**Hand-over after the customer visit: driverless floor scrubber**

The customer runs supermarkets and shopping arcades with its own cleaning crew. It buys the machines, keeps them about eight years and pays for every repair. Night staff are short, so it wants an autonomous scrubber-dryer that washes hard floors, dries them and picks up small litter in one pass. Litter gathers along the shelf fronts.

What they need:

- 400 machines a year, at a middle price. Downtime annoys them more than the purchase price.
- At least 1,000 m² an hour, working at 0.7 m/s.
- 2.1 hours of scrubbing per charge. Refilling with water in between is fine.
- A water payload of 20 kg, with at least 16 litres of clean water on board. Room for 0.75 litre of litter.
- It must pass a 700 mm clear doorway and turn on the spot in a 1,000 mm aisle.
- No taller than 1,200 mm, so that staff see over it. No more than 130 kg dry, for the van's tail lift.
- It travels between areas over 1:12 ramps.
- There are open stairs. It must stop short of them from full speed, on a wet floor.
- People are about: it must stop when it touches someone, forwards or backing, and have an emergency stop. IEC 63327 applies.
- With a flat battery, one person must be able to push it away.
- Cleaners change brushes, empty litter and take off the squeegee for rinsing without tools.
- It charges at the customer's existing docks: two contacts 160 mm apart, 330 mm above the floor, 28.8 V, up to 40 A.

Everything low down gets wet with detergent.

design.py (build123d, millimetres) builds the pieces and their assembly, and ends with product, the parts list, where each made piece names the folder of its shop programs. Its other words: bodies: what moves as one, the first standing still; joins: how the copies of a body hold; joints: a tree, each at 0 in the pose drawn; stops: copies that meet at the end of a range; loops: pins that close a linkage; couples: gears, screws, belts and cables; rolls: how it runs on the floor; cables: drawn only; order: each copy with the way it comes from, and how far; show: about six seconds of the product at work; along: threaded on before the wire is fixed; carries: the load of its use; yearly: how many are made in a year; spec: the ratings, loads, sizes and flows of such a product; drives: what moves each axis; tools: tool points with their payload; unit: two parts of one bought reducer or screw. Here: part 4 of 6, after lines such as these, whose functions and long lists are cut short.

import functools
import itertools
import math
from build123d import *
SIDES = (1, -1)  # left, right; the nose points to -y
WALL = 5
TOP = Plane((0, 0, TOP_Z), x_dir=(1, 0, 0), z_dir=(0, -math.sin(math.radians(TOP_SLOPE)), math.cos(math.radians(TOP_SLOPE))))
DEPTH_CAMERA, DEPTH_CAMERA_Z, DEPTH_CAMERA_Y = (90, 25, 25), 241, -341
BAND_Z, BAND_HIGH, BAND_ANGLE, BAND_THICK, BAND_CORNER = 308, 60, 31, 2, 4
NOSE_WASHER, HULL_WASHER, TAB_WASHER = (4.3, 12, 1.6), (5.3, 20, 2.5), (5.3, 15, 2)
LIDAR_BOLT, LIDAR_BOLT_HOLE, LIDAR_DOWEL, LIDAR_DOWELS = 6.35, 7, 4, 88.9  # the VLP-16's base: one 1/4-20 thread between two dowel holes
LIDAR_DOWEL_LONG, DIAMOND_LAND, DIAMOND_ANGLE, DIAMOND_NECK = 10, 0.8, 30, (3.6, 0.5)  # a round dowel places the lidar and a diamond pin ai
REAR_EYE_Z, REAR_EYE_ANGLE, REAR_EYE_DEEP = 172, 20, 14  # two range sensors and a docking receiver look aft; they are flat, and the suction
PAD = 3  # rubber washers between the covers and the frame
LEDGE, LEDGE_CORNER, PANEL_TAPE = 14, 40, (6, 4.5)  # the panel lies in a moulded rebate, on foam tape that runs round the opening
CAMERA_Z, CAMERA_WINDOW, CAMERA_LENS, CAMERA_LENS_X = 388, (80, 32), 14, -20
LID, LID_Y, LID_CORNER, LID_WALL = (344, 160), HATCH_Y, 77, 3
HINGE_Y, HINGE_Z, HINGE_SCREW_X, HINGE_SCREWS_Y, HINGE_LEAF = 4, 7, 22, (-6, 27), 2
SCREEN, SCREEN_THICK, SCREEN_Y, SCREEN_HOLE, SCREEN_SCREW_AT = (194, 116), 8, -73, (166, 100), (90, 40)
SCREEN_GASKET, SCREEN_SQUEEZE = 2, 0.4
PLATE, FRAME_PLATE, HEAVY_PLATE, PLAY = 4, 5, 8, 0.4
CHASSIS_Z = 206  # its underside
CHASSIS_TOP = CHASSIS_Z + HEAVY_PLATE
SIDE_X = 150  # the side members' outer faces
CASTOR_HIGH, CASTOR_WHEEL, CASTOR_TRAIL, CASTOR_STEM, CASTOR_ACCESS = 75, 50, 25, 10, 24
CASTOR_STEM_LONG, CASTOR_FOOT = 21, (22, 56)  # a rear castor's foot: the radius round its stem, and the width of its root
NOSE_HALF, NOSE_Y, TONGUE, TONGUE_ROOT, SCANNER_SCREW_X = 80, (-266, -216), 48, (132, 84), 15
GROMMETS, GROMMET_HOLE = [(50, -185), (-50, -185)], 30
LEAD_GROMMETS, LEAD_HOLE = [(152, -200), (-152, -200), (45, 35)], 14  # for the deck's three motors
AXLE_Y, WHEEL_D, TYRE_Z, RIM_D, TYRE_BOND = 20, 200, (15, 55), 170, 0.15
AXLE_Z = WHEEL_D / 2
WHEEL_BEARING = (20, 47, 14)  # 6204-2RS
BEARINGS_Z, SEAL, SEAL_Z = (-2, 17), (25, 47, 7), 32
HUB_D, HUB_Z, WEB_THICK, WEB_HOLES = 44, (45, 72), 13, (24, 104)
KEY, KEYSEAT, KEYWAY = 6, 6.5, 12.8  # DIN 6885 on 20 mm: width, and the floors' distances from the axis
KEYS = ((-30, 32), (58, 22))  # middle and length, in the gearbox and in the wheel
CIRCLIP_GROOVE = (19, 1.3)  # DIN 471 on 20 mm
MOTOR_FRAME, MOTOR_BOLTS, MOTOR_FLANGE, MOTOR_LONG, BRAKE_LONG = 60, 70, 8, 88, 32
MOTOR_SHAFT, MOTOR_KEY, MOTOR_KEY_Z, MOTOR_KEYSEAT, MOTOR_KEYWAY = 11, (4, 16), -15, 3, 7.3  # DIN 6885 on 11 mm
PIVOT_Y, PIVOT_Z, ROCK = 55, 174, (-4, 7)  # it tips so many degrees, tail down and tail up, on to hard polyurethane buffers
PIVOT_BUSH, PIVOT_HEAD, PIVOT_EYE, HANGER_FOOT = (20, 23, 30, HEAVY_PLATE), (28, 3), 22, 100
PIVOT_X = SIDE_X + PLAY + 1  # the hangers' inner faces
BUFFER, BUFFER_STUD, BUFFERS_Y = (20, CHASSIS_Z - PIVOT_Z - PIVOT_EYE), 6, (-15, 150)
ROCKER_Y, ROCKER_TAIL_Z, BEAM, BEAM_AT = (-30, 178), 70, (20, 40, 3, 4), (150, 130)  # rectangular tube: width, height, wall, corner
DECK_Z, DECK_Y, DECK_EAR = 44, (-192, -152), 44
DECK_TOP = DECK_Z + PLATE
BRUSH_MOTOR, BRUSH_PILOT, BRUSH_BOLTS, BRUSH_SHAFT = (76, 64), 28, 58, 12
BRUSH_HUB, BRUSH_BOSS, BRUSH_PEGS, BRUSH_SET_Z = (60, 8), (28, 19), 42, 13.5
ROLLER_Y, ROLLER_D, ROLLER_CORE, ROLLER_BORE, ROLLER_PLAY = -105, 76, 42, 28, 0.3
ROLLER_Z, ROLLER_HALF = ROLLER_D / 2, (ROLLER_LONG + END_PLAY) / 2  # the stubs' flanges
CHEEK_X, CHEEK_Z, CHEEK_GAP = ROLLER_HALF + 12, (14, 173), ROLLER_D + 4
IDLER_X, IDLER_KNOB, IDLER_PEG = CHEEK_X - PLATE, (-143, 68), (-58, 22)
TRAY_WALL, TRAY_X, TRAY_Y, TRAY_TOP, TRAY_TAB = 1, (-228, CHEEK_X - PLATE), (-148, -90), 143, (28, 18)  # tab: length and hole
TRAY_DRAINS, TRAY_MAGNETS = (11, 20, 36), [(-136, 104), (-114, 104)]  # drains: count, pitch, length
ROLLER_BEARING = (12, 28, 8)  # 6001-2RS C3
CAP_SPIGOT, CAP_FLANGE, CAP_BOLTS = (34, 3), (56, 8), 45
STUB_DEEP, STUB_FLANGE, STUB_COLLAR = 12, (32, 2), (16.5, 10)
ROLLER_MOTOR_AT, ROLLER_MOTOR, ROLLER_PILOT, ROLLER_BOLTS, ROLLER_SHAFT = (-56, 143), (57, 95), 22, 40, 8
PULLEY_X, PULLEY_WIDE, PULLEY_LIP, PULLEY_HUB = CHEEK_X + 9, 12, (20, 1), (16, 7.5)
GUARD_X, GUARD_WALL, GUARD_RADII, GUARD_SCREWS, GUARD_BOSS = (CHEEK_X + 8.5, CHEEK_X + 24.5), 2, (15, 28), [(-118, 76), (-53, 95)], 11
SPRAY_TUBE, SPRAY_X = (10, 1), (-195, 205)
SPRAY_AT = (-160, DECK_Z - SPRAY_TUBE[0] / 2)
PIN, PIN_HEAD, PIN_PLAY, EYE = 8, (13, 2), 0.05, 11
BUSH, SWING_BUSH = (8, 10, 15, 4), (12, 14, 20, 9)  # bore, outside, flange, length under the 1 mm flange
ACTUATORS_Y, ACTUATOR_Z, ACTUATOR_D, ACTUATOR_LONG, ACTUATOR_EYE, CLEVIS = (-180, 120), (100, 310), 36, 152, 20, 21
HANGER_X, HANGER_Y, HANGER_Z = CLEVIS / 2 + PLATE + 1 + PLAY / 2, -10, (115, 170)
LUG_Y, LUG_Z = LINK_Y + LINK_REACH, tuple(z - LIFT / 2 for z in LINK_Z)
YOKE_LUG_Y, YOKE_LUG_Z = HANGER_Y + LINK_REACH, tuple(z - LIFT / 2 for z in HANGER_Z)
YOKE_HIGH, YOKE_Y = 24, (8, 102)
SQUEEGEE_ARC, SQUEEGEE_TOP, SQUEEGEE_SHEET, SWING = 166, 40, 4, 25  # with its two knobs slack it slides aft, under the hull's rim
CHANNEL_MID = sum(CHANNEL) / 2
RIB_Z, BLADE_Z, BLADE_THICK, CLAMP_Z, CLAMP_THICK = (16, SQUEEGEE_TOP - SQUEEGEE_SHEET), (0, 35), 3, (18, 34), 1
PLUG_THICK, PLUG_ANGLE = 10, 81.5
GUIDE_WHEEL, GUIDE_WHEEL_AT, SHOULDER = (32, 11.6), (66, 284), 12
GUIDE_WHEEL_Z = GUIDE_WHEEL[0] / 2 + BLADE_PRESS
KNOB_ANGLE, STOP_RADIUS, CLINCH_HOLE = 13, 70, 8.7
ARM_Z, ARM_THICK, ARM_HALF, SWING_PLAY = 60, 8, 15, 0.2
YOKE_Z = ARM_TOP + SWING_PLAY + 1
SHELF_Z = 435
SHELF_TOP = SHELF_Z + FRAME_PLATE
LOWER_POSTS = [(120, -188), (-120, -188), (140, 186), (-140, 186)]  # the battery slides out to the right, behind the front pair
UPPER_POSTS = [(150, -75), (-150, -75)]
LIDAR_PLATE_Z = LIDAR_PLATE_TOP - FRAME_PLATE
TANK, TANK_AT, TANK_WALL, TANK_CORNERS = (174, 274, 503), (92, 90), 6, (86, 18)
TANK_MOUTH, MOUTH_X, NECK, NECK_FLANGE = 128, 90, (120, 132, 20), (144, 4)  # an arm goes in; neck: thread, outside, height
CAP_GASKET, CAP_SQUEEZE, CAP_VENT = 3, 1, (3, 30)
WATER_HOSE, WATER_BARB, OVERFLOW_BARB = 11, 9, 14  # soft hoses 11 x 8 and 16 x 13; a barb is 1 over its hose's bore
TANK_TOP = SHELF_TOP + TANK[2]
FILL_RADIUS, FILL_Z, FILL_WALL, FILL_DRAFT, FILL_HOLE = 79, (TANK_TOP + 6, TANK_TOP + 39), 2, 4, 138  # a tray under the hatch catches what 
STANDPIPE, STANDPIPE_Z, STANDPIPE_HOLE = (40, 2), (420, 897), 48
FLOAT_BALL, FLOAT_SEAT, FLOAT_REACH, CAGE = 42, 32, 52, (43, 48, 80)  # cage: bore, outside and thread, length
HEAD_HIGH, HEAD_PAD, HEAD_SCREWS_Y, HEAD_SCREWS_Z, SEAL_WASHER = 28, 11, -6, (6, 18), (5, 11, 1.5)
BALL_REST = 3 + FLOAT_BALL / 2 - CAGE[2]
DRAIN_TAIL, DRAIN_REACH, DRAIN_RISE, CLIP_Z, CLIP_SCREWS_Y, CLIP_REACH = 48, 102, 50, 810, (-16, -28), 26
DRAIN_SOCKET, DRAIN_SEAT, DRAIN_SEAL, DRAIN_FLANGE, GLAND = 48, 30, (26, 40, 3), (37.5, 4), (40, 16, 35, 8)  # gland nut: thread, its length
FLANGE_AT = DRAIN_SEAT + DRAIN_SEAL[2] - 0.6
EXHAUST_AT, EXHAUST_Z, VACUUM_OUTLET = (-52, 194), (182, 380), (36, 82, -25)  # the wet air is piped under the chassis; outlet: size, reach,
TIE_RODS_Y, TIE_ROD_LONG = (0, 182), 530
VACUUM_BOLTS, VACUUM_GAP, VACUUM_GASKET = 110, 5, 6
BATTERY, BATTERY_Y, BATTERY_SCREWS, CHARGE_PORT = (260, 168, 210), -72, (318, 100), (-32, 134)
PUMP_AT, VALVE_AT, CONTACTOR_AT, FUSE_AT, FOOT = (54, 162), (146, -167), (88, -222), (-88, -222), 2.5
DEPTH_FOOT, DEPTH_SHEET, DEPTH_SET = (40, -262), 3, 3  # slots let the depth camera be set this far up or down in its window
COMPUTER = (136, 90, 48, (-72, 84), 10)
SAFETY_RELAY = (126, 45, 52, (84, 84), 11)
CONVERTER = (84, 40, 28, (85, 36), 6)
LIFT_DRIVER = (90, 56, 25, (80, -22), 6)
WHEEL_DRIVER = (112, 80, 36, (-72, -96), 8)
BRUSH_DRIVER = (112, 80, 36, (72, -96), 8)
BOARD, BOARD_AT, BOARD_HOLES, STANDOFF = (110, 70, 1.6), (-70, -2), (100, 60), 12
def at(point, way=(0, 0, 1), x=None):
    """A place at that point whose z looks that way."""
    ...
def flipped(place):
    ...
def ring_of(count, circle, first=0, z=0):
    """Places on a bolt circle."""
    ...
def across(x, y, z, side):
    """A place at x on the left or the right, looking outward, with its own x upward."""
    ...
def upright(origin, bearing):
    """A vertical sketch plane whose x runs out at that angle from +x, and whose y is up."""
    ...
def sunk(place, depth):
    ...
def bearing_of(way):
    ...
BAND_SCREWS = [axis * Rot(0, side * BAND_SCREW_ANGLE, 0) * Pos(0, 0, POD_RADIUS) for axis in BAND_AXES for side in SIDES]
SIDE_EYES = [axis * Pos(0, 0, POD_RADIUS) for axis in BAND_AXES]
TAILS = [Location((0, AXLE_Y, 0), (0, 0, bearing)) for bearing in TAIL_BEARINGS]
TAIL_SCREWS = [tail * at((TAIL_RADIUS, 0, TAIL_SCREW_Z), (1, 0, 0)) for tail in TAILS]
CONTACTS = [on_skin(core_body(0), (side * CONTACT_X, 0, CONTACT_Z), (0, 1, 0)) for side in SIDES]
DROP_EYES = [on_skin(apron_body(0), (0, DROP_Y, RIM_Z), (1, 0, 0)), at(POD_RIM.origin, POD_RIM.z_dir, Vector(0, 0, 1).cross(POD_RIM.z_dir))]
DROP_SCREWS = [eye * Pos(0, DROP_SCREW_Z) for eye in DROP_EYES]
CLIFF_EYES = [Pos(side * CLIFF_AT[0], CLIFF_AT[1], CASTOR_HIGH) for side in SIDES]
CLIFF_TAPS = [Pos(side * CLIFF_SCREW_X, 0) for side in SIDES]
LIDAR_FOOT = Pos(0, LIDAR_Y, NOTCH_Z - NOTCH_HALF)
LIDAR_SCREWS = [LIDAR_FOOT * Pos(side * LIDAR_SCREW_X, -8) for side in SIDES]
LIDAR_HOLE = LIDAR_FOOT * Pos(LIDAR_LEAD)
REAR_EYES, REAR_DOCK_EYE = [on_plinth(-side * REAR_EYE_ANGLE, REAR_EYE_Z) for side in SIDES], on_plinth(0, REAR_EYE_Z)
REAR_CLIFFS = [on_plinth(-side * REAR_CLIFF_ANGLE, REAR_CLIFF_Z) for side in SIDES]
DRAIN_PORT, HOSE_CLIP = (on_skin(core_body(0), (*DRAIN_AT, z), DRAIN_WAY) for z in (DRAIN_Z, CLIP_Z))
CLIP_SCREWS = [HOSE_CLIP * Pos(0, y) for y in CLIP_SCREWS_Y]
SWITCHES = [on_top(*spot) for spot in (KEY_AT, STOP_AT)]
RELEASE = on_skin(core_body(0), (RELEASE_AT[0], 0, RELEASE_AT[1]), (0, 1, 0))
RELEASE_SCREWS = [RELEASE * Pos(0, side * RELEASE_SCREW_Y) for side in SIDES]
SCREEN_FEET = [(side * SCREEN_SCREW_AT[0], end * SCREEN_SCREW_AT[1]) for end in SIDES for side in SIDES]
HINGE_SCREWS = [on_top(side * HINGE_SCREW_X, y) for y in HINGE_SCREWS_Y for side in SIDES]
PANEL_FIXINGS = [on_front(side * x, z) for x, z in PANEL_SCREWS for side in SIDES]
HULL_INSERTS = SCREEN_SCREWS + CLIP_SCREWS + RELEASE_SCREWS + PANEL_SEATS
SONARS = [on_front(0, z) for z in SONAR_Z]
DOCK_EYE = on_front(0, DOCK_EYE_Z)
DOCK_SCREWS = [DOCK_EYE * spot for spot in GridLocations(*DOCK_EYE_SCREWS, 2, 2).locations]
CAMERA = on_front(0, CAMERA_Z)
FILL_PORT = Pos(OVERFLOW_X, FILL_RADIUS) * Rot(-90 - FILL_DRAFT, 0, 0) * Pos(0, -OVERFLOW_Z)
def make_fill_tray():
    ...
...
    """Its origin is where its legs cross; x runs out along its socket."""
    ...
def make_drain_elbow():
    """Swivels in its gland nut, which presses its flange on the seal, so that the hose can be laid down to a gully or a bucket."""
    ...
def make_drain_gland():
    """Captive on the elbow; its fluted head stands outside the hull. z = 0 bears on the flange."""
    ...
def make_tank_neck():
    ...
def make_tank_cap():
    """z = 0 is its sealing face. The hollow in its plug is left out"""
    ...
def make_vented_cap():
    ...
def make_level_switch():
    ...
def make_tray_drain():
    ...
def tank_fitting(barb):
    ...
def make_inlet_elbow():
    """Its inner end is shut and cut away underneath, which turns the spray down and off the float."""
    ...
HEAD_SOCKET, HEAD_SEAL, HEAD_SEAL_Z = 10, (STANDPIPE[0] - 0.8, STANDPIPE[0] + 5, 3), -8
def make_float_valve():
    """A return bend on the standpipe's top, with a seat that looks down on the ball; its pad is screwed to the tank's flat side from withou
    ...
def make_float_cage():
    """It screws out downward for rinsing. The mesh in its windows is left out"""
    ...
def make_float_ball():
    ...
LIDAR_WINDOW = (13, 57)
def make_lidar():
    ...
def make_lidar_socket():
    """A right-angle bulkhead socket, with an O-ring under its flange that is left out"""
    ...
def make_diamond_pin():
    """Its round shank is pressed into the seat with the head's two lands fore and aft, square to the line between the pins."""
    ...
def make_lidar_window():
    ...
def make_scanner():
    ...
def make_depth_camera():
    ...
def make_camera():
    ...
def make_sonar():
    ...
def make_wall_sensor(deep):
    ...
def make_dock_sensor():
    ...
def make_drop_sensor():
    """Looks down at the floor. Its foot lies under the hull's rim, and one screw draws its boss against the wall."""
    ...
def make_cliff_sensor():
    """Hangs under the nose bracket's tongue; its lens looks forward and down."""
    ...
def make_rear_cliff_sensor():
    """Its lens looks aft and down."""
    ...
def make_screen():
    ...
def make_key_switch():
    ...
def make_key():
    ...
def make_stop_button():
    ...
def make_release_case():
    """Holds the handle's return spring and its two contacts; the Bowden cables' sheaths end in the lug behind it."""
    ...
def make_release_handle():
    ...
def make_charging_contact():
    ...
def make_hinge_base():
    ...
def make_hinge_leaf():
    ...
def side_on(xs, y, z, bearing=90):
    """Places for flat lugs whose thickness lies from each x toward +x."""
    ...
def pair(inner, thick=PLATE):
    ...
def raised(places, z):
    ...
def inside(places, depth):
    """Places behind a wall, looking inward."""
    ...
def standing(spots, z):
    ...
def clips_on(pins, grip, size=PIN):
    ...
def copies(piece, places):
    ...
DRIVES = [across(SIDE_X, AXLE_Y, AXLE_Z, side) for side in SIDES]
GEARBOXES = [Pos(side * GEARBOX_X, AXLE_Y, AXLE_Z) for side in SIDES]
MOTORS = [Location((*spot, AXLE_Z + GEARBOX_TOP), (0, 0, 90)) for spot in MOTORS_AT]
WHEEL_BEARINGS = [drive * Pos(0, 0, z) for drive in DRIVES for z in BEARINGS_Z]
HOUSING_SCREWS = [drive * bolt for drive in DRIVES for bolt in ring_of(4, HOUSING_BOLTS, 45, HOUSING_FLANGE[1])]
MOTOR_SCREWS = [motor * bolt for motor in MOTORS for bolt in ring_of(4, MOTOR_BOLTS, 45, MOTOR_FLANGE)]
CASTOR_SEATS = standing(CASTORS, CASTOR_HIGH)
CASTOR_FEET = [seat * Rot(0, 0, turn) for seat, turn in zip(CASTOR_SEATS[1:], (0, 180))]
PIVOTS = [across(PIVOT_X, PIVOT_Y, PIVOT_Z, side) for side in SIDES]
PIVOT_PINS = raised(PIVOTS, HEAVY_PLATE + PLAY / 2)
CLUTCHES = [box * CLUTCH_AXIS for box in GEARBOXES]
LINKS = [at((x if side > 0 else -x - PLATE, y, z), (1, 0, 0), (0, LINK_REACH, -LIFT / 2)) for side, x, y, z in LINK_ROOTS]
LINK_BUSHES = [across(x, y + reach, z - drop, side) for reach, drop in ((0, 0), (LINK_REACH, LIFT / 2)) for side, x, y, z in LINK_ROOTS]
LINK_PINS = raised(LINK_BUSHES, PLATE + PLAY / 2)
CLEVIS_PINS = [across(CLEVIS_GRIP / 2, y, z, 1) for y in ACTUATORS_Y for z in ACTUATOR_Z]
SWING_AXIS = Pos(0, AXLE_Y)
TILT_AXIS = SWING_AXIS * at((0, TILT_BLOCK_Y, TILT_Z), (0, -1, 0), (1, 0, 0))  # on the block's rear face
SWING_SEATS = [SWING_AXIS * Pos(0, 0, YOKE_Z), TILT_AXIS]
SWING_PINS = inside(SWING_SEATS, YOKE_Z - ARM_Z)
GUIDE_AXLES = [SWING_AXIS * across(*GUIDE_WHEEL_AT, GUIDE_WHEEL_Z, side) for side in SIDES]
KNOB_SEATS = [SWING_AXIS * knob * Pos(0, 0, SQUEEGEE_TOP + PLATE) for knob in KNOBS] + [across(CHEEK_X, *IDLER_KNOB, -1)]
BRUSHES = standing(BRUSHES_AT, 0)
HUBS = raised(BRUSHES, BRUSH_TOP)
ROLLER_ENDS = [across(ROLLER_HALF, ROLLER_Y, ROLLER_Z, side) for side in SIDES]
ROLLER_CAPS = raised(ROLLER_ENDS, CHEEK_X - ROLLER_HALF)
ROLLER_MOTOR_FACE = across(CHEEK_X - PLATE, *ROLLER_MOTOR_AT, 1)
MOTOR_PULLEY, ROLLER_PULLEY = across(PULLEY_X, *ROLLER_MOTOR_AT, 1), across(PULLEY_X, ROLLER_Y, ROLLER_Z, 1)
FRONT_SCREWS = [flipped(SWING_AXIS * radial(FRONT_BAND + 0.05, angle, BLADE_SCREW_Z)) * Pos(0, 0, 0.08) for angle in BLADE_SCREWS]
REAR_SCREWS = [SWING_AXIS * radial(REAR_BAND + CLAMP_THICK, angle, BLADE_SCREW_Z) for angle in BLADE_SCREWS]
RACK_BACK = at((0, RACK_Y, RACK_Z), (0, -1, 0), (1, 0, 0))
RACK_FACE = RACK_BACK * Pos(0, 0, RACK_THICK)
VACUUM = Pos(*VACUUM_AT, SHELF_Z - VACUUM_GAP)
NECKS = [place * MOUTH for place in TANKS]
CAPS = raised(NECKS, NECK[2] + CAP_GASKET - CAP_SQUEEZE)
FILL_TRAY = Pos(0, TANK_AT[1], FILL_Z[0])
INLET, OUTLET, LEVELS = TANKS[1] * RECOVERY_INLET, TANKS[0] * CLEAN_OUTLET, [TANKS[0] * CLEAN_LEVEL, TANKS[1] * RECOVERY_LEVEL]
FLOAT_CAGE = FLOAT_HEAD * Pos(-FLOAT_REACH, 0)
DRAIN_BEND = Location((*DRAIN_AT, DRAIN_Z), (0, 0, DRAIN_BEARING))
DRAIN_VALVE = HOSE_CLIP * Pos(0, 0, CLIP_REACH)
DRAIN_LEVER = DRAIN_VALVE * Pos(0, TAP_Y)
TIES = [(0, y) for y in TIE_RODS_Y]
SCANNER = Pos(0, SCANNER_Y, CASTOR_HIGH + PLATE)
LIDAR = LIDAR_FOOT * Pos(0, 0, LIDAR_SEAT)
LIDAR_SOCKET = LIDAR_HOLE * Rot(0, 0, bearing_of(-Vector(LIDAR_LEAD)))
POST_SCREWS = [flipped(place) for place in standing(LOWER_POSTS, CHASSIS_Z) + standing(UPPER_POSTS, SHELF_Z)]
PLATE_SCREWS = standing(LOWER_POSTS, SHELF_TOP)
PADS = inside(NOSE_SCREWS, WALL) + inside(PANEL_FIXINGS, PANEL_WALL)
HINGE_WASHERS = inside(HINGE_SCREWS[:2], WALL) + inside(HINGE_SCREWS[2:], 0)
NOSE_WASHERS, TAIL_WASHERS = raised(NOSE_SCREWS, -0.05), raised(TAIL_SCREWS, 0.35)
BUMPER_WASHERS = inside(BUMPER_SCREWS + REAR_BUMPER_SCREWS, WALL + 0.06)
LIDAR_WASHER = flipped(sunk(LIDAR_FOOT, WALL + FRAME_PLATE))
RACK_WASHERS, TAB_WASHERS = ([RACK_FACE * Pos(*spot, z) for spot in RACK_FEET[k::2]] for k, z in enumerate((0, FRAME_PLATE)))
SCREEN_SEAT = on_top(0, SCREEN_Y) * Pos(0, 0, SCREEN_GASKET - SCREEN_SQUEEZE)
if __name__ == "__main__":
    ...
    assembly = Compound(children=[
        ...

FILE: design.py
        *copies(make_side_member(), side_on(pair(SIDE_X - HEAVY_PLATE, HEAVY_PLATE), AXLE_Y, AXLE_Z)),  # Side member
        at((-BEAM_LONG / 2, *BEAM_AT), (1, 0, 0), (0, 1, 0)) * make_cross_beam(),  # Cross beam-1
        *copies(make_rocker_hanger(), side_on(pair(PIVOT_X, HEAVY_PLATE), PIVOT_Y, PIVOT_Z)),  # Rocker hanger
        *copies(polymer_bush(PIVOT_BUSH[0] + 0.08, *PIVOT_BUSH[1:]), PIVOTS),  # Pivot bush
        *copies(make_pivot_pin(), PIVOT_PINS),  # Pivot pin
        *copies(make_buffer(), standing(BUFFERS_AT, CHASSIS_Z)),  # Buffer
        CASTOR_SEATS[0] * make_nose_bracket(),  # Nose bracket-1
        *copies(make_castor_foot(), CASTOR_FEET),  # Castor foot
        *copies(make_tail_bracket(), TAILS),  # Tail bracket
        *copies(make_yoke_hanger(), side_on(pair(CLEVIS / 2), HANGER_Y, HANGER_Z[0])),  # Yoke hanger
        *copies(make_actuator_cheek(), side_on(pair(CLEVIS / 2), ACTUATORS_Y[0], ACTUATOR_Z[1], -90) + side_on(pair(CLEVIS / 2), ACTUATORS_Y[1], ACTUATOR_Z[1])),  # Actuator cheek
        *copies(grommet(GROMMET_HOLE - 6, GROMMET_HOLE, HEAVY_PLATE), standing(GROMMETS, CHASSIS_Z)),  # Grommet
        *copies(cable_bush(LEAD_HOLE, HEAVY_PLATE), inside(standing(LEAD_GROMMETS, CHASSIS_TOP), 0)),  # Lead grommet
        *copies(make_castor_top(), CASTOR_SEATS),  # Castor top
        *copies(make_castor_fork(), CASTOR_SEATS),  # Castor fork
        *copies(make_castor_wheel(), [seat * across(*CASTOR_HUB, 1) for seat in CASTOR_SEATS]),  # Castor wheel
        *copies(nut(CASTOR_STEM), raised(CASTOR_SEATS[:1], PLATE) + raised(CASTOR_SEATS[1:], HEAVY_PLATE)),  # Castor nut
        *copies(make_bearing_housing(), DRIVES),  # Bearing housing
        *copies(cap_screw(6, 25), HOUSING_SCREWS),  # Housing screw
        *copies(bearing_ring(WHEEL_BEARING, inner=False), WHEEL_BEARINGS),  # Wheel bearing outer
        *copies(bearing_ring(WHEEL_BEARING, inner=True), WHEEL_BEARINGS),  # Wheel bearing inner
        *copies(make_bearing_spacer(), raised(DRIVES, BEARINGS_Z[0] + WHEEL_BEARING[2])),  # Bearing spacer
        *copies(turned((SEAL[0], 0), (SEAL[0] + 3, 0), (SEAL[0] + 6, 5), (SEAL[1] - 4, 5), (SEAL[1] - 4, 0), (SEAL[1], 0), (SEAL[1], SEAL[2]), (SEAL[0] + 3, SEAL[2]), (SEAL[0], 2)), raised(DRIVES, SEAL_Z)),  # Lip seal
        *copies(make_axle(), DRIVES),  # Axle
        *copies(open_ring(CIRCLIP_GROOVE[0], 25, 1.2), raised(DRIVES, BEARINGS_Z[0] - 1.25) + raised(PIVOT_PINS, -PIVOT_GRIP - 1.25)),  # Circlip
        *copies(parallel_key(KEY, KEYS[0][1]), [drive * Pos(KEYSEAT, 0, KEYS[0][0]) for drive in DRIVES]),  # Gearbox key
        *copies(parallel_key(KEY, KEYS[1][1]), [drive * Pos(KEYSEAT, 0, KEYS[1][0]) for drive in DRIVES]),  # Wheel key
        *copies(make_wheel_centre(), DRIVES),  # Wheel centre
        *copies(make_tyre(), DRIVES),  # Tyre
        *copies(sleeve(8.4, 30, 2.5), raised(DRIVES, HUB_Z[1])),  # Wheel washer
        *copies(button_screw(8, 16), raised(DRIVES, HUB_Z[1] + 2.5)),  # Wheel screw
        *copies(make_gearbox_case(), GEARBOXES),  # Gearbox case
        *copies(make_gearbox_wheel(), [box * across(0, 0, 0, 1) for box in GEARBOXES]),  # Gearbox wheel
        *copies(make_gearbox_worm(), MOTORS),  # Gearbox worm
        *copies(make_clutch_lever(), CLUTCHES),  # Clutch lever
        *copies(make_wheel_motor_stator(), MOTORS),  # Wheel motor stator
        *copies(make_wheel_motor_rotor(), MOTORS),  # Wheel motor rotor
        *copies(parallel_key(*MOTOR_KEY), [motor * Pos(MOTOR_KEYSEAT, 0, MOTOR_KEY_Z) for motor in MOTORS]),  # Motor key
        *copies(make_wheel_brake(), raised(MOTORS, MOTOR_LONG)),  # Wheel brake
        *copies(make_wheel_encoder(), raised(MOTORS, MOTOR_LONG + BRAKE_LONG)),  # Wheel encoder
        *copies(cap_screw(4, 16), MOTOR_SCREWS),  # Motor screw
        *copies(make_link(), LINKS),  # Link
        *copies(polymer_bush(*BUSH), LINK_BUSHES),  # Bush
        *copies(make_link_pin(), LINK_PINS),  # Link pin
        *copies(make_clevis_pin(), CLEVIS_PINS),  # Clevis pin
        *copies(open_ring(*E_CLIPS[PIN]), clips_on(LINK_PINS, LINK_GRIP) + clips_on(CLEVIS_PINS, CLEVIS_GRIP)),  # Pin clip
        *copies(make_actuator_case(), [Pos(0, y, ACTUATOR_Z[1]) for y in ACTUATORS_Y]),  # Actuator case
        *copies(make_actuator_rod(), [Pos(0, y, ACTUATOR_Z[0]) for y in ACTUATORS_Y]),  # Actuator rod
        Pos(0, 0, DECK_Z) * make_deck_plate(),  # Deck plate-1
        side_on([CHEEK_X - PLATE], 0, 0)[0] * make_drive_cheek(),  # Drive cheek-1
        side_on([-IDLER_X], 0, 0)[0] * make_idler_cheek(),  # Idler cheek-1
        side_on([-CHEEK_X], 0, 0)[0] * make_idler_plate(),  # Idler plate-1
        Location() * make_hood(),  # Hood-1
        Location() * make_chute(),  # Chute-1
        Location() * make_debris_tray(),  # Debris tray-1
        at((sum(TRAY_X) / 2, TRAY_Y[0], (TRAY_FLOOR + TRAY_TOP) / 2), (0, -1, 0), (1, 0, 0)) * make_tray_front(),  # Tray front-1
        *copies(make_link_lug(), side_on(pair(NOSE_HALF - PLATE), LUG_Y, LUG_Z[0])),  # Link lug
        *copies(make_lift_lug(), side_on(pair(CLEVIS / 2), ACTUATORS_Y[0], ACTUATOR_Z[0])),  # Lift lug
        Pos(0, *SPRAY_AT) * make_spray_bar(),  # Spray bar-1
        across(-SPRAY_X[0], *SPRAY_AT, -1) * make_spray_bar_plug(),  # Spray bar plug-1
        *copies(make_brush_motor(), raised(BRUSHES, DECK_TOP)),  # Brush motor
        *copies(make_brush_motor_shaft(), raised(BRUSHES, DECK_TOP)),  # Brush motor shaft
        *copies(button_screw(5, 12), [flipped(brush * bolt) for brush in BRUSHES for bolt in ring_of(3, BRUSH_BOLTS, 90, DECK_Z)]),  # Brush motor screw
        *copies(make_brush_hub(), HUBS),  # Brush hub
        *copies(set_screw(5, 8), [hub * at((BRUSH_SHAFT / 2 + 7, 0, BRUSH_SET_Z), (1, 0, 0)) for hub in HUBS]),  # Hub set screw
        *copies(rod(MAGNET[0], 0, MAGNET[1]), [hub * spot for hub in HUBS for spot in ring_of(2, BRUSH_PEGS)] + [across(TRAY_X[1], *spot, 1) for spot in TRAY_MAGNETS]),  # Magnet
        *copies(rod(PEG[0], 0, PEG[1]), [hub * spot for hub in HUBS for spot in ring_of(2, BRUSH_PEGS, 90, BRUSH_HUB[1] - PEG[1])] + [across(-HOOD_X[0], *IDLER_PEG, -1)]),  # Drive peg
        *copies(make_corner_brush(), BRUSHES),  # Corner brush
        *copies(make_brush_keeper(), BRUSHES),  # Brush keeper
        across(0, ROLLER_Y, ROLLER_Z, 1) * make_roller(),  # Roller-1
        ROLLER_ENDS[0] * make_drive_stub(),  # Drive stub-1
        ROLLER_ENDS[1] * make_idler_stub(),  # Idler stub-1
        *copies(make_roller_bearing_cap(), ROLLER_CAPS),  # Roller bearing cap
        *copies(bearing_ring(ROLLER_BEARING, inner=False), raised(ROLLER_ENDS, STUB_COLLAR[1])),  # Roller bearing outer
        *copies(bearing_ring(ROLLER_BEARING, inner=True), raised(ROLLER_ENDS, STUB_COLLAR[1])),  # Roller bearing inner
        *copies(countersunk_screw(4, 12), [cap * bolt for cap in ROLLER_CAPS for bolt in ring_of(3, CAP_BOLTS, 0, CAP_FLANGE[1])]),  # Cap screw
        ROLLER_MOTOR_FACE * make_roller_motor(),  # Roller motor-1
        ROLLER_MOTOR_FACE * make_roller_motor_rotor(),  # Roller motor rotor-1
        *copies(button_screw(4, 10), [ROLLER_MOTOR_FACE * bolt for bolt in ring_of(4, ROLLER_BOLTS, 0, PLATE)]),  # Roller motor screw
        MOTOR_PULLEY * make_motor_pulley(),  # Motor pulley-1
        MOTOR_PULLEY * at((ROLLER_SHAFT / 2 + 4.5, 0, -PULLEY_HUB[1] / 2), (1, 0, 0)) * set_screw(4, 5),  # Motor pulley screw-1
        ROLLER_PULLEY * make_roller_pulley(),  # Roller pulley-1
        ROLLER_PULLEY * at((STUB_FLATS[1] + 10, 0, PULLEY_WIDE / 2), (1, 0, 0)) * set_screw(5, 10),  # Roller pulley screw-1
        side_on([PULLEY_X + PULLEY_WIDE / 2], 0, 0)[0] * make_belt(),  # Belt-1
        side_on([CHEEK_X], 0, 0)[0] * make_belt_guard(),  # Belt guard-1
        *copies(button_screw(4, 30), [across(GUARD_X[1], *spot, 1) for spot in GUARD_SCREWS]),  # Guard screw
        SWING_AXIS * Pos(0, 0, YOKE_Z) * make_yoke(),  # Yoke-1
        *copies(make_yoke_cheek(), side_on(pair(CLEVIS / 2), YOKE_LUG_Y, YOKE_LUG_Z[0])),  # Yoke cheek
        *copies(polymer_bush(*SWING_BUSH), [place for seat in SWING_SEATS for place in (seat, flipped(seat * Pos(0, 0, YOKE_HIGH)))]),  # Swing bush
        *copies(make_swing_pin(), SWING_PINS),  # Swing pin
        *copies(open_ring(*E_CLIPS[SWING_BUSH[0]]), clips_on(SWING_PINS, SWING_GRIP, SWING_BUSH[0])),  # Swing clip
        flipped(SWING_AXIS * Pos(0, STOP_RADIUS, YOKE_Z)) * shoulder_screw(10),  # Stop screw-1
        SWING_AXIS * Pos(0, 0, ARM_Z) * make_squeegee_arm(),  # Squeegee arm-1
        TILT_AXIS * make_tilt_block(),  # Tilt block-1
        sunk(TILT_AXIS, YOKE_Z - ARM_Z) * make_tilt_lug(),  # Tilt lug-1
        SWING_AXIS * Pos(0, 0, SQUEEGEE_TOP) * make_squeegee_bracket(),  # Squeegee bracket-1
        *copies(make_wheel_lug(), side_on(pair(GUIDE_WHEEL_AT[0] - HEAVY_PLATE, HEAVY_PLATE), AXLE_Y + GUIDE_WHEEL_AT[1], GUIDE_WHEEL_Z)),  # Wheel lug
        *copies(make_guide_wheel(), raised(GUIDE_AXLES, SHOULDER / 2)),  # Guide wheel
        *copies(shoulder_screw(SHOULDER), GUIDE_AXLES),  # Guide axle
        SWING_AXIS * Pos(0, 0, RIB_Z[1]) * make_squeegee_plate(),  # Squeegee plate-1
        SWING_AXIS * make_front_rib(),  # Front rib-1
        SWING_AXIS * make_rear_rib(),  # Rear rib-1
        SWING_AXIS * Pos(0, CHANNEL_MID, SQUEEGEE_TOP) * make_spigot(),  # Spigot-1
        *copies(make_channel_plug(), [upright((0, AXLE_Y, 0), 90 + side * PLUG_ANGLE).offset(-PLUG_THICK / 2).location for side in SIDES]),  # Channel plug
        SWING_AXIS * make_front_blade(),  # Front blade-1
        SWING_AXIS * make_rear_blade(),  # Rear blade-1
        SWING_AXIS * make_front_band(),  # Front band-1
        SWING_AXIS * make_rear_band(),  # Rear band-1
        *copies(button_screw(4, 8), FRONT_SCREWS + REAR_SCREWS),  # Blade screw
        *copies(clinch_nut(), inside(KNOB_SEATS, 2 * PLATE)),  # Clinch nut
        *copies(make_star_knob(), KNOB_SEATS),  # Star knob
        Pos(0, BATTERY_Y, CHASSIS_TOP) * make_battery(),  # Battery-1
        *copies(cap_screw(6, 10), standing(BATTERY_FEET, CHASSIS_TOP + 3)),  # Battery screw
        Pos(*PUMP_AT, CHASSIS_TOP) * make_pump(),  # Pump-1
        Pos(*VALVE_AT, CHASSIS_TOP) * make_solenoid_valve(),  # Solenoid valve-1
        Pos(*CONTACTOR_AT, CHASSIS_TOP) * make_contactor(),  # Contactor-1
        Pos(*FUSE_AT, CHASSIS_TOP) * make_main_fuse(),  # Main fuse-1
        *copies(cap_screw(4, 8), standing(UNIT_FEET, CHASSIS_TOP + FOOT) + standing(DEPTH_FEET, CHASSIS_TOP + DEPTH_SHEET)),  # Unit screw
        *copies(make_lower_post(), standing(LOWER_POSTS, CHASSIS_TOP)),  # Lower post
        *copies(make_upper_post(), standing(UPPER_POSTS, SHELF_TOP)),  # Upper post
        *copies(cap_screw(5, 16), POST_SCREWS),  # Post screw
        *copies(countersunk_screw(5, 16), PLATE_SCREWS),  # Plate screw
        Pos(0, 0, SHELF_Z) * make_shelf(),  # Shelf-1
        Pos(0, 0, LIDAR_PLATE_Z) * make_lidar_plate(),  # Lidar plate-1
        LIDAR_SOCKET * make_lidar_socket(),  # Lidar socket-1
        VACUUM * make_vacuum_motor(),  # Vacuum motor-1
        VACUUM * Pos(0, 0, (VACUUM_GAP - VACUUM_GASKET) / 2) * make_vacuum_gasket(),  # Vacuum gasket-1
        Location((*EXHAUST_AT, EXHAUST_TOP), (0, 0, -90)) * make_exhaust_elbow(),  # Exhaust elbow-1
        Pos(*EXHAUST_AT, EXHAUST_Z[0]) * make_exhaust_pipe(),  # Exhaust pipe-1
        Pos(*EXHAUST_AT, CHASSIS_Z) * grommet(STANDPIPE[0] - 0.8, STANDPIPE_HOLE + 0.4, HEAVY_PLATE),  # Exhaust grommet-1
        Pos(*EXHAUST_AT, EXHAUST_Z[0]) * make_silencer(),  # Silencer-1
        *copies(countersunk_screw(4, 12), standing(VACUUM_SCREWS, SHELF_TOP)),  # Vacuum screw
        TANKS[0] * make_clean_tank(),  # Clean tank-1
        TANKS[1] * make_recovery_tank(),  # Recovery tank-1
        OUTLET * tank_fitting(WATER_BARB),  # Tank outlet-1
        DRAIN_BEND * make_tank_drain(),  # Tank drain-1
        DRAIN_BEND * make_drain_elbow(),  # Drain elbow-1

        DRAIN_BEND * at((FLANGE_AT + DRAIN_FLANGE[1], 0, 0), (1, 0, 0)) * make_drain_gland(),  # Drain gland-1
        DRAIN_BEND * at((DRAIN_SEAT - 0.3, 0, 0), (1, 0, 0)) * sleeve(*DRAIN_SEAL),  # Drain seal-1
        DRAIN_VALVE * make_drain_valve(),  # Drain valve-1
        DRAIN_LEVER * make_drain_lever(),  # Drain lever-1
        HOSE_CLIP * make_hose_clip(),  # Hose clip-1
        *copies(button_screw(4, 8), raised(CLIP_SCREWS + RELEASE_SCREWS, 3)),  # Clip screw
        *copies(make_level_switch(), LEVELS),  # Level switch
        INLET * make_inlet_elbow(),  # Inlet elbow-1
        TANKS[1] * grommet(STANDPIPE[0] - 0.8, STANDPIPE_HOLE + 0.4, TANK_WALL),  # Standpipe grommet-1
        Location((*VACUUM_AT, STANDPIPE_Z[0]), (0, 0, bearing_of(CRANK))) * make_standpipe(),  # Standpipe-1
        FLOAT_HEAD * make_float_valve(),  # Float valve-1
        FLOAT_HEAD * Pos(0, 0, HEAD_SEAL_Z) * sleeve(*HEAD_SEAL),  # Socket seal-1
        *copies(sleeve(*SEAL_WASHER), HEAD_SCREWS),  # Sealing washer
        *copies(button_screw(5, 16), raised(HEAD_SCREWS, SEAL_WASHER[2])),  # Float screw
        FLOAT_CAGE * make_float_cage(),  # Float cage-1
        FLOAT_CAGE * Pos(0, 0, BALL_REST) * make_float_ball(),  # Float ball-1
        *copies(make_tank_neck(), NECKS),  # Tank neck
        FILL_TRAY * make_fill_tray(),  # Fill tray-1
        *copies(grommet(NECK[1] - 0.8, FILL_HOLE + 0.4, FILL_WALL), raised(NECKS, FILL_Z[0] - TANK_TOP)),  # Neck seal
        FILL_TRAY * FILL_PORT * make_tray_drain(),  # Tray drain-1
        *copies(make_cap_gasket(), raised(NECKS, NECK[2] - CAP_SQUEEZE / 2)),  # Cap gasket
        CAPS[0] * make_vented_cap(),  # Vented cap-1
        CAPS[1] * make_tank_cap(),  # Tank cap-1
        *copies(rod(6, -TIE_ROD_LONG, 0), standing(TIES, TANK_TOP + 13)),  # Tie rod
        *copies(make_tank_clamp(), standing(TIES, TANK_TOP)),  # Tank clamp
        *copies(nut(6), standing(TIES, TANK_TOP + PLATE) + inside(standing(TIES, SHELF_Z), 0)),  # Tie nut
        RACK_BACK * make_electronics_plate(),  # Electronics plate-1
        *copies(make_slot_nut(), [RACK_BACK * Pos(spot) for spot in RACK_FEET]),  # Slot nut
        *copies(sleeve(*WASHERS[5]), RACK_WASHERS),  # Rack washer
        *copies(button_screw(5, 10), raised(RACK_WASHERS, WASHERS[5][2])),  # Rack screw
        *copies(sleeve(*TAB_WASHER), TAB_WASHERS),  # Tab washer
        *copies(button_screw(5, 16), raised(TAB_WASHERS, TAB_WASHER[2])),  # Tab screw
        RACK_FACE * Pos(COMPUTER[3]) * make_box(COMPUTER),  # Computer-1
        RACK_FACE * Pos(SAFETY_RELAY[3]) * make_box(SAFETY_RELAY),  # Safety relay-1
        RACK_FACE * Pos(CONVERTER[3]) * make_box(CONVERTER),  # Converter-1
        RACK_FACE * Pos(LIFT_DRIVER[3]) * make_box(LIFT_DRIVER),  # Lift driver-1
        RACK_FACE * Pos(WHEEL_DRIVER[3]) * make_box(WHEEL_DRIVER),  # Wheel driver-1
        RACK_FACE * Pos(BRUSH_DRIVER[3]) * make_box(BRUSH_DRIVER),  # Brush driver-1
        *copies(button_screw(4, 6), [RACK_FACE * Pos(*spot, FOOT) for spot in BOX_FEET]),  # Box screw
        *copies(sleeve(3, 4.2, STANDOFF), [RACK_BACK * Pos(spot) for spot in BOARD_FEET]),  # Standoff
        RACK_BACK * Pos(*BOARD_AT, STANDOFF) * make_control_board(),  # Control board-1
        *copies(button_screw(3, 6), [RACK_BACK * Pos(*spot, STANDOFF + BOARD[2]) for spot in BOARD_FEET]),  # Board screw
        LIDAR_FOOT * make_lidar_seat(),  # Lidar seat-1
        LIDAR * make_lidar(),  # Lidar-1
        LIDAR * Pos(0, 0, LIDAR_WINDOW[0]) * make_lidar_window(),  # Lidar window-1
        LIDAR_FOOT * Pos(DOWELS_AT[0]) * rod(LIDAR_DOWEL, 0, LIDAR_DOWEL_LONG),  # Lidar dowel-1
        LIDAR_FOOT * Pos(DOWELS_AT[1]) * make_diamond_pin(),  # Diamond pin-1
        *copies(cap_screw(5, 14), inside(LIDAR_SCREWS, WALL + FRAME_PLATE)),  # Lidar screw
        LIDAR_WASHER * sleeve(*WASHERS[6]),  # Lidar washer-1
        LIDAR_WASHER * Pos(0, 0, WASHERS[6][2]) * cap_screw(LIDAR_BOLT, 22.2),  # Lidar bolt-1
        SCANNER * make_scanner(),  # Scanner-1
        *copies(button_screw(4, 10), inside([SCANNER * Pos(side * SCANNER_SCREW_X, 0) for side in SIDES], PLATE)),  # Scanner screw
        Pos(0, 0, CHASSIS_TOP) * make_depth_camera_bracket(),  # Depth camera bracket-1
        Pos(0, DEPTH_CAMERA_Y, DEPTH_CAMERA_Z) * make_depth_camera(),  # Depth camera-1
        *copies(button_screw(3, 6), DEPTH_SCREWS),  # Depth camera screw
        CAMERA * Pos(CAMERA_LENS_X, 0, -12) * make_camera(),  # Camera-1
        *copies(make_sonar(), SONARS),  # Sonar
        DOCK_EYE * make_dock_sensor(),  # Dock sensor-1
        *copies(button_screw(2, 8), raised(DOCK_SCREWS, -0.15)),  # Dock sensor screw
        *copies(sleeve(4.3, 12, PAD), PADS),  # Rubber washer
        *copies(button_screw(4, 10), PANEL_FIXINGS),  # Cover screw
        *copies(sleeve(*NOSE_WASHER), NOSE_WASHERS),  # Nose washer
        *copies(button_screw(4, 14), raised(NOSE_WASHERS, NOSE_WASHER[2])),  # Nose screw
        *copies(sleeve(5.3, 18, PAD), inside(TAIL_SCREWS, WALL)),  # Tail washer
        *copies(sleeve(*HULL_WASHER), TAIL_WASHERS),  # Hull washer
        *copies(button_screw(5, 16), raised(TAIL_WASHERS, HULL_WASHER[2])),  # Tail screw
        *copies(sleeve(*WASHERS[5]), BUMPER_WASHERS),  # Bumper washer
        *copies(button_screw(5, 12), raised(BUMPER_WASHERS, WASHERS[5][2])),  # Bumper screw
        *copies(insert(3), BAND_SCREWS),  # Window insert
        *copies(button_screw(3, 6), raised(BAND_SCREWS, BAND_THICK)),  # Window screw
        *copies(make_wall_sensor(24), SIDE_EYES),  # Side sensor
        *copies(make_wall_sensor(REAR_EYE_DEEP), REAR_EYES),  # Rear sensor
        REAR_DOCK_EYE * make_wall_sensor(REAR_EYE_DEEP),  # Rear dock sensor-1
        *copies(make_drop_sensor(), DROP_EYES),  # Drop sensor
        *copies(button_screw(4, 10), DROP_SCREWS),  # Drop sensor screw
        *copies(make_cliff_sensor(), CLIFF_EYES),  # Cliff sensor
        *copies(button_screw(4, 10), [eye * tap * Pos(0, 0, PLATE) for eye in CLIFF_EYES for tap in CLIFF_TAPS]),  # Cliff sensor screw
        *copies(make_rear_cliff_sensor(), REAR_CLIFFS),  # Rear cliff sensor
        sunk(SCREEN_SEAT, SCREEN_GASKET - SCREEN_SQUEEZE / 2) * make_screen_gasket(),  # Screen gasket-1
        SCREEN_SEAT * make_screen(),  # Screen-1
        *copies(insert(4), HULL_INSERTS),  # Hull insert
        *copies(button_screw(4, 14), [SCREEN_SEAT * Pos(*spot, SCREEN_THICK) for spot in SCREEN_FEET]),  # Screen screw
        SWITCHES[0] * Rot(0, 0, 45) * make_key_switch(),  # Key switch-1
        SWITCHES[0] * Rot(0, 0, 45) * Pos(0, 0, 16) * make_key(),  # Key-1
        SWITCHES[1] * make_stop_button(),  # Stop button-1
        RELEASE * make_release_case(),  # Release case-1
        RELEASE * make_release_handle(),  # Release handle-1
        *copies(nut(22), inside(SWITCHES, WALL)),  # Switch nut
        *copies(make_charging_contact(), CONTACTS),  # Charging contact
        *copies(nut(16), inside(CONTACTS, WALL + 0.4) + inside([LIDAR_HOLE], WALL) + inside(REAR_CLIFFS, WALL + 0.3)),  # Contact nut
        TOP.location * make_hinge_base(),  # Hinge base-1
        TOP.location * make_hinge_leaf(),  # Hinge leaf-1
        *copies(button_screw(4, 14), raised(HINGE_SCREWS[:2], HINGE_LEAF) + raised(HINGE_SCREWS[2:], LID_WALL + HINGE_LEAF)),  # Hinge screw
        *copies(sleeve(*WASHERS[4]), HINGE_WASHERS),  # Hinge washer
        *copies(nut(4), raised(HINGE_WASHERS, WASHERS[4][2])),  # Hinge nut
    ])


# ---------------------------------------------------------------- the product
def each(name, *numbers):
    return [f"{name}-{k}" for k in numbers]


def first(name, count):
    return each(name, *range(1, count + 1))


def one(*names, k=1):
    return [f"{name}-{k}" for name in names]


def xyz(v):
    return [round(c, 3) for c in (v.position if isinstance(v, Location) else Vector(v))]


def out_of(place):
    return xyz(Plane(place).z_dir)


def made(material, finish, *names):
    return {name: {"folder": name.lower().replace(" ", "_"), "material": material, "finish": finish} for name in names}


PITCH = {2: 0.4, 3: 0.5, 4: 0.7, 5: 0.8, 6: 1, LIDAR_BOLT: 1.27, 10: 1.5, 16: 1.5, 22: 1, GLAND[0]: 2, CAGE[1]: 2, NECK[0]: 4}


def thread(d, low, high, male):
    return [{"male": male, "d": d, "pitch": PITCH[d], "from": [0, 0, low], "to": [0, 0, high]}]


def unit(what, finish, material, **grams):
    """A bought unit: each of its parts by name (with _ for a space), and its mass."""
    parts = {name.replace("_", " "): {"bought": what, "finish": finish, "material": material, "grams": g} for name, g in grams.items()}
    for name in parts.keys() & TAPS.keys():
        parts[name]["threads"] = [{"male": False, "d": d, "pitch": PITCH[d], "from": xyz(place), "to": xyz(sunk(place, depth))} for d, depth, places in TAPS[name] for place in places]
    return parts


def standard(code, *names):
    return {name: {"bought": code, "finish": "stainless steel"} for name in names}


WHITE, ALLOY, STEEL, BLACK = "#eceeee plastic", "aluminium", "steel", "black plastic"
PIECES = {
    **made("HDPE", WHITE, "Hull"),
    **made("ABS", WHITE, "Service panel", "Lid"),
    **made("ABS", "grey plastic", "Fill tray"),
    **made("acrylic", "#0c0d10 plastic", "Pod window"),
    **made("ASA", "#17191e plastic", "Camera bezel", "Belt guard"),
    **made("stainless steel 430", "stainless steel", "Debris tray", "Tray front"),
    **made("mild steel S235", "dark grey paint", "Chassis plate", "Side member", "Cross beam", "Rocker hanger", "Nose bracket", "Castor foot", "Tail bracket", "Yoke hanger", "Actuator cheek", "Shelf", "Lidar plate", "Tank clamp"),
    **made("stainless steel 304", "stainless steel", "Link", "Deck plate", "Drive cheek", "Idler cheek", "Hood", "Chute", "Link lug", "Lift lug", "Spray bar", "Squeegee arm", "Squeegee plate", "Front rib", "Rear rib", "Spigot", "Front band", "Rear band"),
    **made("stainless steel 304", "stainless steel", "Idler plate", "Yoke", "Yoke cheek", "Tilt block", "Tilt lug", "Squeegee bracket", "Wheel lug", "Lidar seat"),
    **made("stainless steel 303", "stainless steel", "Axle", "Drive stub", "Idler stub", "Link pin", "Clevis pin", "Swing pin", "Brush hub", "Pivot pin", "Bearing spacer"),
    **made("steel C45", "zinc steel", "Bearing housing"),
    **made("cast iron", "dark grey paint", "Wheel centre"),
    **made("aluminium 6061-T6", ALLOY, "Roller bearing cap"),
    **made("aluminium 6063-T6", ALLOY, "Lower post", "Upper post"),
    **made("aluminium 5052-H32", ALLOY, "Electronics plate", "Depth camera bracket"),
    **made("rubber NR", "#1d1e20 rubber", "Front blade", "Rear blade"),
    **made("rubber EPDM", "black rubber", "Channel plug", "Vacuum gasket", "Screen gasket"),
    **made("foam", "black rubber", "Cap gasket"),
    **made("HDPE", "#6f9fc4 plastic", "Clean tank"),
    **made("HDPE", "#70757a plastic", "Recovery tank"),
    **made("PVC", "grey plastic", "Standpipe", "Exhaust pipe"),
    **made("FR4", "green", "Control board"),
    **unit("wheelchair worm gearbox 25:1, size 035, hollow output 20 mm, with a sprung dog clutch and its freewheel lever", "#9aa3ab paint", ALLOY, Gearbox_case=1850, Gearbox_wheel=460, Gearbox_worm=140, Clutch_lever=22),
    **unit("brushless servo motor 24 V 250 W 0.8 N m 3000 rpm, 60 frame, with spring-applied brake and 1024-line encoder", "black paint", STEEL, Wheel_motor_stator=1100, Wheel_motor_rotor=380, Wheel_brake=450, Wheel_encoder=70),
    **unit("polyurethane tyre 200 x 40 on a 170 mm steel band", "#2c2d2f rubber", "polyurethane", Tyre=850),
    **unit("swivel castor 50 mm, 80 kg, M10 stem", "zinc steel", STEEL, Castor_top=190, Castor_fork=270, Castor_wheel=70),
    **unit("inline linear actuator 24 V 2 A, 500 N, 10 mm/s, 40 mm stroke, self-locking screw, with settable end switches", "aluminium", ALLOY, Actuator_case=760, Actuator_rod=140),
    **unit("flat brushless gear motor 24 V 100 W, 18:1, 4 N m at 160 rpm, sealed", "black paint", STEEL, Brush_motor=1305, Brush_motor_shaft=45),
    **unit("brushless motor 24 V 150 W 0.48 N m 3000 rpm, 57 frame, sealed", "black paint", STEEL, Roller_motor=950, Roller_motor_rotor=300),
    **unit("disc brush 140 mm with a 214 mm side fringe, nylon tufts in a polypropylene block with a steel keeper", "#141516 plastic", "PP", Corner_brush=250, Brush_keeper=30),
    **unit("roller brush 76 x 230, nylon tufts on a polypropylene core with a flatted 28 mm bore", "#2b3f66 plastic", "PP", Roller=380),
    **unit("timing belt HTD 330-3M-9", "black rubber", "rubber", Belt=8),
    **unit("timing pulley HTD 3M, 16 teeth, flanged, bore 8", ALLOY, ALLOY, Motor_pulley=7),
    **unit("timing pulley HTD 3M, 48 teeth, bore 12", ALLOY, ALLOY, Roller_pulley=46),
    **unit("lithium iron phosphate battery 25.6 V 50 Ah, 100 A, with protection board, thermistor and a fused charge port that is dead until charged, in a steel case", "#27313d paint", STEEL, Battery=15000),
    **unit("brushless bypass vacuum motor 24 V 300 W, 131 mm", "zinc steel", STEEL, Vacuum_motor=1900),
    **unit("duct silencer of foam, for 40 mm pipe", "#3a3a3c plastic", "foam", Silencer=14),
    **unit("rubber elbow 36 to 40 mm", "black rubber", "rubber EPDM", Exhaust_elbow=60),
    **unit("rubber grommet 40 mm in a 48 mm hole, for 8 mm plate", "black rubber", "rubber EPDM", Exhaust_grommet=10),
    **unit("diaphragm metering pump 24 V 0.8 A, 1 L/min", BLACK, "PP", Pump=520),
    **unit("solenoid valve 24 V 0.25 A, for 8 mm hose, normally closed", "brass", "brass", Solenoid_valve=210),
    **unit("plug cock DN25 for a 32 mm hose, quarter turn by hand", "#3a3a3c plastic", "PP", Drain_valve=45, Drain_lever=22),
    **unit("spring pipe clip 32 mm", BLACK, "PP", Hose_clip=6),
    **unit("flanged swivel elbow 32 mm with a captive gland nut M40 x 2", "#3a3a3c plastic", "PP", Drain_elbow=36, Drain_gland=22),
    **unit("flat seal 26 x 40 x 3", "black rubber", "rubber EPDM", Drain_seal=2),
    **unit("side-mounted float switch 24 V, reed contact, in a barbed rubber sleeve, 22 mm", BLACK, "rubber", Level_switch=20),
    **unit("weld-in tank neck, 120 mm thread", "#3a3a3c plastic", "HDPE", Tank_neck=75),
    **unit("screw-in tank lid, 120 mm", "#70757a plastic", "PP", Tank_cap=110),
    **unit("screw-in tank lid with a breather, 120 mm", "#6f9fc4 plastic", "PP", Vented_cap=110),
    **unit("rubber grommet 132 mm in a 138 mm hole", "black rubber", "rubber EPDM", Neck_seal=16),
    **unit("solvent-weld hose tail 16 mm, for 13 mm hose", "grey plastic", "ABS", Tray_drain=2),
    **unit("contactor 24 V 100 A with a mirror contact and a precharge resistor", BLACK, "PBT", Contactor=330),
    **unit("covered fuse block: 80 A bolt-down fuse, and a 10 A blade fuse on its battery stud", BLACK, "PBT", Main_fuse=90),
    **unit("spin-weld tank outlet 22 mm with strainer, for 8 mm hose", "#d9d9d2 plastic", "HDPE", Tank_outlet=7),
    **unit("weld-in tank elbow, 25 mm bore, with an M40 x 2 socket", "#d9d9d2 plastic", "HDPE", Tank_drain=25),
    **unit("weld-in hose elbow 38 mm with deflector and a 32 mm tail", "#3a3a3c plastic", "HDPE", Inlet_elbow=40),
    **unit("float shut-off head with two M5 inserts, a push-fit socket for 40 mm pipe and an M48 x 2 thread for its cage", "#d9d9d2 plastic", "PP", Float_valve=70, Socket_seal=1.5),
    **unit("sealing washer 5 x 11 x 1.5, EPDM bonded to stainless steel", "stainless steel", "stainless steel 304", Sealing_washer=0.6),
    **unit("hollow float ball 42 mm in a screw-in mesh cage, M48 x 2", "#d9d9d2 plastic", "PP", Float_cage=15, Float_ball=10),
    **unit("rubber grommet 40 mm in a 48 mm hole", "black rubber", "rubber EPDM", Standpipe_grommet=9),
    **unit("rubber grommet 24 mm in a 30 mm hole", "black rubber", "rubber EPDM", Grommet=4),
    **unit("flanged rubber grommet 10 mm in a 14 mm hole", "black rubber", "rubber EPDM", Lead_grommet=0.9),
    **unit("right-angle bulkhead socket M16, 8 poles, IP67", BLACK, "PA6", Lidar_socket=14),
    **unit("ribbed tube plug for an 8 mm bore", BLACK, "LDPE", Spray_bar_plug=1),
    **unit("fanless computer 12 V 30 W with inertial sensor, CAN and Ethernet", "#3c4148 paint", ALLOY, Computer=1300),
    **unit("configurable two-channel safety relay 24 V: six inputs with muting, three outputs, contactor monitoring", "#e0b91c plastic", "PA6", Safety_relay=350),
    **unit("dual-output DC-DC converter, 18 to 36 V in, 12 V 8 A and 24 V 4 A out, each fused, with a remote on/off input", "aluminium", ALLOY, Converter=320),
    **unit("two-channel H-bridge driver 24 V 5 A, CAN", "#3c4148 paint", ALLOY, Lift_driver=190),
    **unit("two-channel servo driver 24 V 2 x 30 A, CAN, safe torque off", "#27313d paint", ALLOY, Wheel_driver=650),
    **unit("four-channel brushless driver 24 V 4 x 15 A, CAN, with a 10 A fused supply outlet", "#27313d paint", ALLOY, Brush_driver=650),
    **unit("16-channel lidar VLP-16, 12 V 8 W, 103.3 x 71.7", "aluminium", ALLOY, Lidar=780, Lidar_window=50),
    **unit("2D laser scanner 12 V 3 W", "#15171b plastic", "PC", Scanner=200),
    **unit("stereo depth camera 90 x 25 x 25, USB 3", "#1b1b1d plastic", ALLOY, Depth_camera=72),
    **unit("USB camera module with a 14 mm lens", "#0b0b0d plastic", "ABS", Camera=25),
    **unit("ultrasonic sensor 12 V, addressable RS-485, in a barbed rubber sleeve, 19 mm", "#2d3033 plastic", "rubber", Sonar=18),
    **unit("infrared range sensor 12 V, addressable RS-485, in a ribbed rubber sleeve, 19 mm", BLACK, "rubber", Side_sensor=15),
    **unit("wide-angle infrared range sensor 12 V, addressable RS-485, in a ribbed rubber sleeve, 19 mm", BLACK, "rubber", Rear_sensor=15),
    **unit("infrared docking receiver 12 V, addressable RS-485, in a ribbed rubber sleeve, 19 mm", BLACK, "rubber", Rear_dock_sensor=10),
    **unit("infrared docking receiver 12 V, addressable RS-485", "#aebdc8 plastic", "PC", Dock_sensor=22),
    **unit("infrared drop sensor 12 V, addressable RS-485, with an M4 insert", "#dfe2e2 plastic", "ABS", Drop_sensor=16),
    **unit("time-of-flight cliff sensor 24 V with a safety output, 10 ms", BLACK, "PC", Cliff_sensor=30),
    **unit("time-of-flight cliff sensor 24 V with a safety output, 10 ms, angled head on an M16 barrel, IP67", BLACK, "PC", Rear_cliff_sensor=20),
    **unit("safety edge 28 x 16, rubber switch profile on a rolled aluminium rail", "#2a2c30 rubber", "rubber EPDM", Bumper=260),
    **unit("safety edge 28 x 35, rubber switch profile with sloped end caps on a rolled aluminium rail, 355 long", "#2a2c30 rubber", "rubber EPDM", Rear_bumper=300),
    **unit("7 inch touch screen 12 V 5 W, panel mount, IP65 front", "#d8dbdd plastic", "glass", Screen=480),
    **unit("key switch 22 mm, 24 V 3 A, IP65, with its key", "#17181a plastic", "zinc", Key_switch=55, Key=10),
    **unit("emergency stop button 22 mm, two contacts, twist release, IP65", "#b3201b plastic", "PA6", Stop_button=45),
    **unit("quarter-turn release handle for two Bowden cables, sprung shut, with two monitoring contacts, IP65", "#e0b91c plastic", "PA6", Release_case=60, Release_handle=35),
    **unit("panel nut M22 x 1", BLACK, "PA6", Switch_nut=2),
    **unit("charging contact 40 A, plated copper, M16 insulating bush", "copper", "copper", Charging_contact=35),
    **unit("panel nut M16 x 1.5", BLACK, "PA6", Contact_nut=2),
    **unit("torque hinge 64 mm, 0.6 N m", "stainless steel", "stainless steel 304", Hinge_base=30, Hinge_leaf=32),
    **unit("rotary shaft seal 25 x 47 x 7", "black rubber", "rubber NBR", Lip_seal=14),
    **unit("DIN 471 circlip 20 x 1.2", "blackened steel", "spring steel", Circlip=2),
    **unit("DIN 6885 key 6 x 6 x 32", STEEL, "steel C45", Gearbox_key=9),
    **unit("DIN 6885 key 6 x 6 x 22", STEEL, "steel C45", Wheel_key=6),
    **unit("DIN 6885 key 4 x 4 x 16", STEEL, "steel C45", Motor_key=2),
    **unit("large washer 8.4 x 30 x 2.5", "stainless steel", "stainless steel 304", Wheel_washer=13),
    **unit("large washer 5.3 x 20 x 2.5", "stainless steel", "stainless steel 304", Hull_washer=5.8),
    **unit("DIN 7349 washer 4.3 x 12 x 1.6", "stainless steel", "stainless steel 304", Nose_washer=1.2),
    **unit("DIN 7349 washer 5.3 x 15 x 2", "stainless steel", "stainless steel 304", Tab_washer=2.4),
    **unit("socket cap screw 1/4-20 x 7/8", "stainless steel", "stainless steel 304", Lidar_bolt=7),
    **unit("diamond locating pin 4 x 10, straight, with an m6 press shank", "stainless steel", "stainless steel 304", Diamond_pin=0.8),
    **unit("flanged polymer bush 8 x 10 x 5", "#d9d4b8 plastic", "acetal (POM)", Bush=0.3),
    **unit("flanged polymer bush 12 x 14 x 10", "#d9d4b8 plastic", "acetal (POM)", Swing_bush=0.8),
    **unit("ISO 7379 shoulder screw 8 x 10, M6", "stainless steel", "stainless steel 304", Stop_screw=12),
    **unit("ISO 7379 shoulder screw 8 x 12, M6", "stainless steel", "stainless steel 304", Guide_axle=13),
    **unit("polyurethane wheel 32 x 12 with a plain 8 mm bore", "#2c2d2f rubber", "acetal (POM)", Guide_wheel=11),
    **unit("flanged polymer bush 20 x 23 x 9", "#d9d4b8 plastic", "acetal (POM)", Pivot_bush=1.7),
    **unit("polyurethane buffer 20 x 10, 90 Shore A, with an M6 stud", "black rubber", "rubber PU", Buffer=9),
    **unit("star knob 32 mm, M6 x 16", "#e0b91c plastic", "PA6", Star_knob=14),
    **unit("slot nut M5 for a 6 mm slot", "zinc steel", STEEL, Slot_nut=2),
    **unit("self-adhesive rubber washer 4.3 x 12 x 3", "black rubber", "rubber EPDM", Rubber_washer=0.3),
    **unit("self-adhesive rubber washer 5.3 x 18 x 3", "black rubber", "rubber EPDM", Tail_washer=0.6),
    **unit(f"self-adhesive closed-cell foam tape {PANEL_TAPE[0]} x {PANEL_TAPE[1]}", "black rubber", "foam", Panel_seal=5),
    **standard("BEARING 6204", "Wheel bearing outer", "Wheel bearing inner"),
    **standard("BEARING 6001", "Roller bearing outer", "Roller bearing inner"),
    **standard("ISO4762 M4x8", "Unit screw"),
    **standard("ISO4762 M4x16", "Motor screw"),
    **standard("ISO4762 M5x16", "Post screw"),
    **standard("ISO4762 M5x14", "Lidar screw"),
    **standard("ISO4762 M6x10", "Battery screw"),
    **standard("ISO4762 M6x25", "Housing screw"),
    **standard("ISO7045 M2x8", "Dock sensor screw"),
    **standard("ISO7380 M3x6", "Board screw", "Depth camera screw", "Window screw"),
    **standard("ISO7380 M4x6", "Box screw"),
    **standard("ISO7380 M4x8", "Blade screw", "Clip screw"),
    **standard("ISO7380 M4x10", "Roller motor screw", "Scanner screw", "Cliff sensor screw", "Cover screw", "Drop sensor screw"),
    **standard("ISO7380 M4x14", "Nose screw", "Hinge screw", "Screen screw"),
    **standard("ISO7380 M4x30", "Guard screw"),
    **standard("ISO7380 M5x10", "Rack screw"),
    **standard("ISO7380 M5x12", "Brush motor screw", "Bumper screw"),
    **standard("ISO7380 M5x16", "Tail screw", "Tab screw", "Float screw"),
    **standard("ISO7380 M8x16", "Wheel screw"),
    **standard("ISO10642 M4x12", "Vacuum screw", "Cap screw"),
    **standard("ISO10642 M5x16", "Plate screw"),
    **standard("ISO4026 M4x5", "Motor pulley screw"),
    **standard("ISO4026 M5x8", "Hub set screw"),
    **standard("ISO4026 M5x10", "Roller pulley screw"),
    **standard("ISO7089 M4", "Hinge washer"),
    **standard("ISO7089 M5", "Rack washer", "Bumper washer"),
    **standard("ISO7089 M6", "Lidar washer"),
    **standard("ISO10511 M4", "Hinge nut"),
    **standard("ISO7040 M6", "Tie nut"),
    **standard("ISO7040 M10", "Castor nut"),
    **standard(f"ROD M6x{TIE_ROD_LONG}", "Tie rod"),
    **standard("DIN6799 6", "Pin clip"),
    **standard("DIN6799 9", "Swing clip"),
    **standard("ISO2338 4x10", "Lidar dowel"),
    **standard("ISO2338 5x14", "Drive peg"),
    **standard("INSERT M3x4", "Window insert"),
    **standard("INSERT M4x5", "Hull insert"),
    **standard("MAGNET 10x3", "Magnet"),
    **standard("CLINCH M6", "Clinch nut"),
    **standard(f"STANDOFF M3x{STANDOFF}", "Standoff"),
}
for name, threads in {
    "Castor top": thread(CASTOR_STEM, 0, CASTOR_STEM_LONG, True), "Buffer": thread(6, 0, BUFFER_STUD, True), "Stop screw": thread(6, 0, -11, True), "Guide axle": thread(6, 0, -11, True), "Star knob": thread(6, 0, -16, True), "Slot nut": thread(5, -0.6, -5.2, False),
    "Key switch": thread(22, 0, -34, True), "Stop button": thread(22, 0, -36, True), "Switch nut": thread(22, 0, 5, False),
    "Charging contact": thread(16, 0, -13, True), "Contact nut": thread(16, 0, 5, False), "Lidar socket": thread(16, 0, -16, True), "Rear cliff sensor": thread(16, 0, -13, True), "Lidar bolt": thread(LIDAR_BOLT, 0, -22.2, True),
    "Tank neck": thread(NECK[0], NECK[2], 0, False), "Tank cap": thread(NECK[0], 0, -14, True), "Vented cap": thread(NECK[0], 0, -14, True),
    "Float cage": thread(CAGE[1], 0, -HEAD_SOCKET, True), "Drain gland": thread(GLAND[0], 0, GLAND[1], True),
    "Float valve": [{"male": False, "d": CAGE[1], "pitch": PITCH[CAGE[1]], "from": [-FLOAT_REACH, 0, -HEAD_SOCKET], "to": [-FLOAT_REACH, 0, 0]}],
    "Tank drain": [{"male": False, "d": GLAND[0], "pitch": PITCH[GLAND[0]], "from": [DRAIN_TAIL, 0, 0], "to": [DRAIN_SEAT + DRAIN_SEAL[2], 0, 0]}],
}.items():
    PIECES[name]["threads"] = PIECES[name].get("threads", []) + threads
PIECES["Lidar window"] |= {"finish": "#0d1838 plastic", "material": "PC"}
PIECES["Window insert"]["finish"] = PIECES["Hull insert"]["finish"] = "brass"
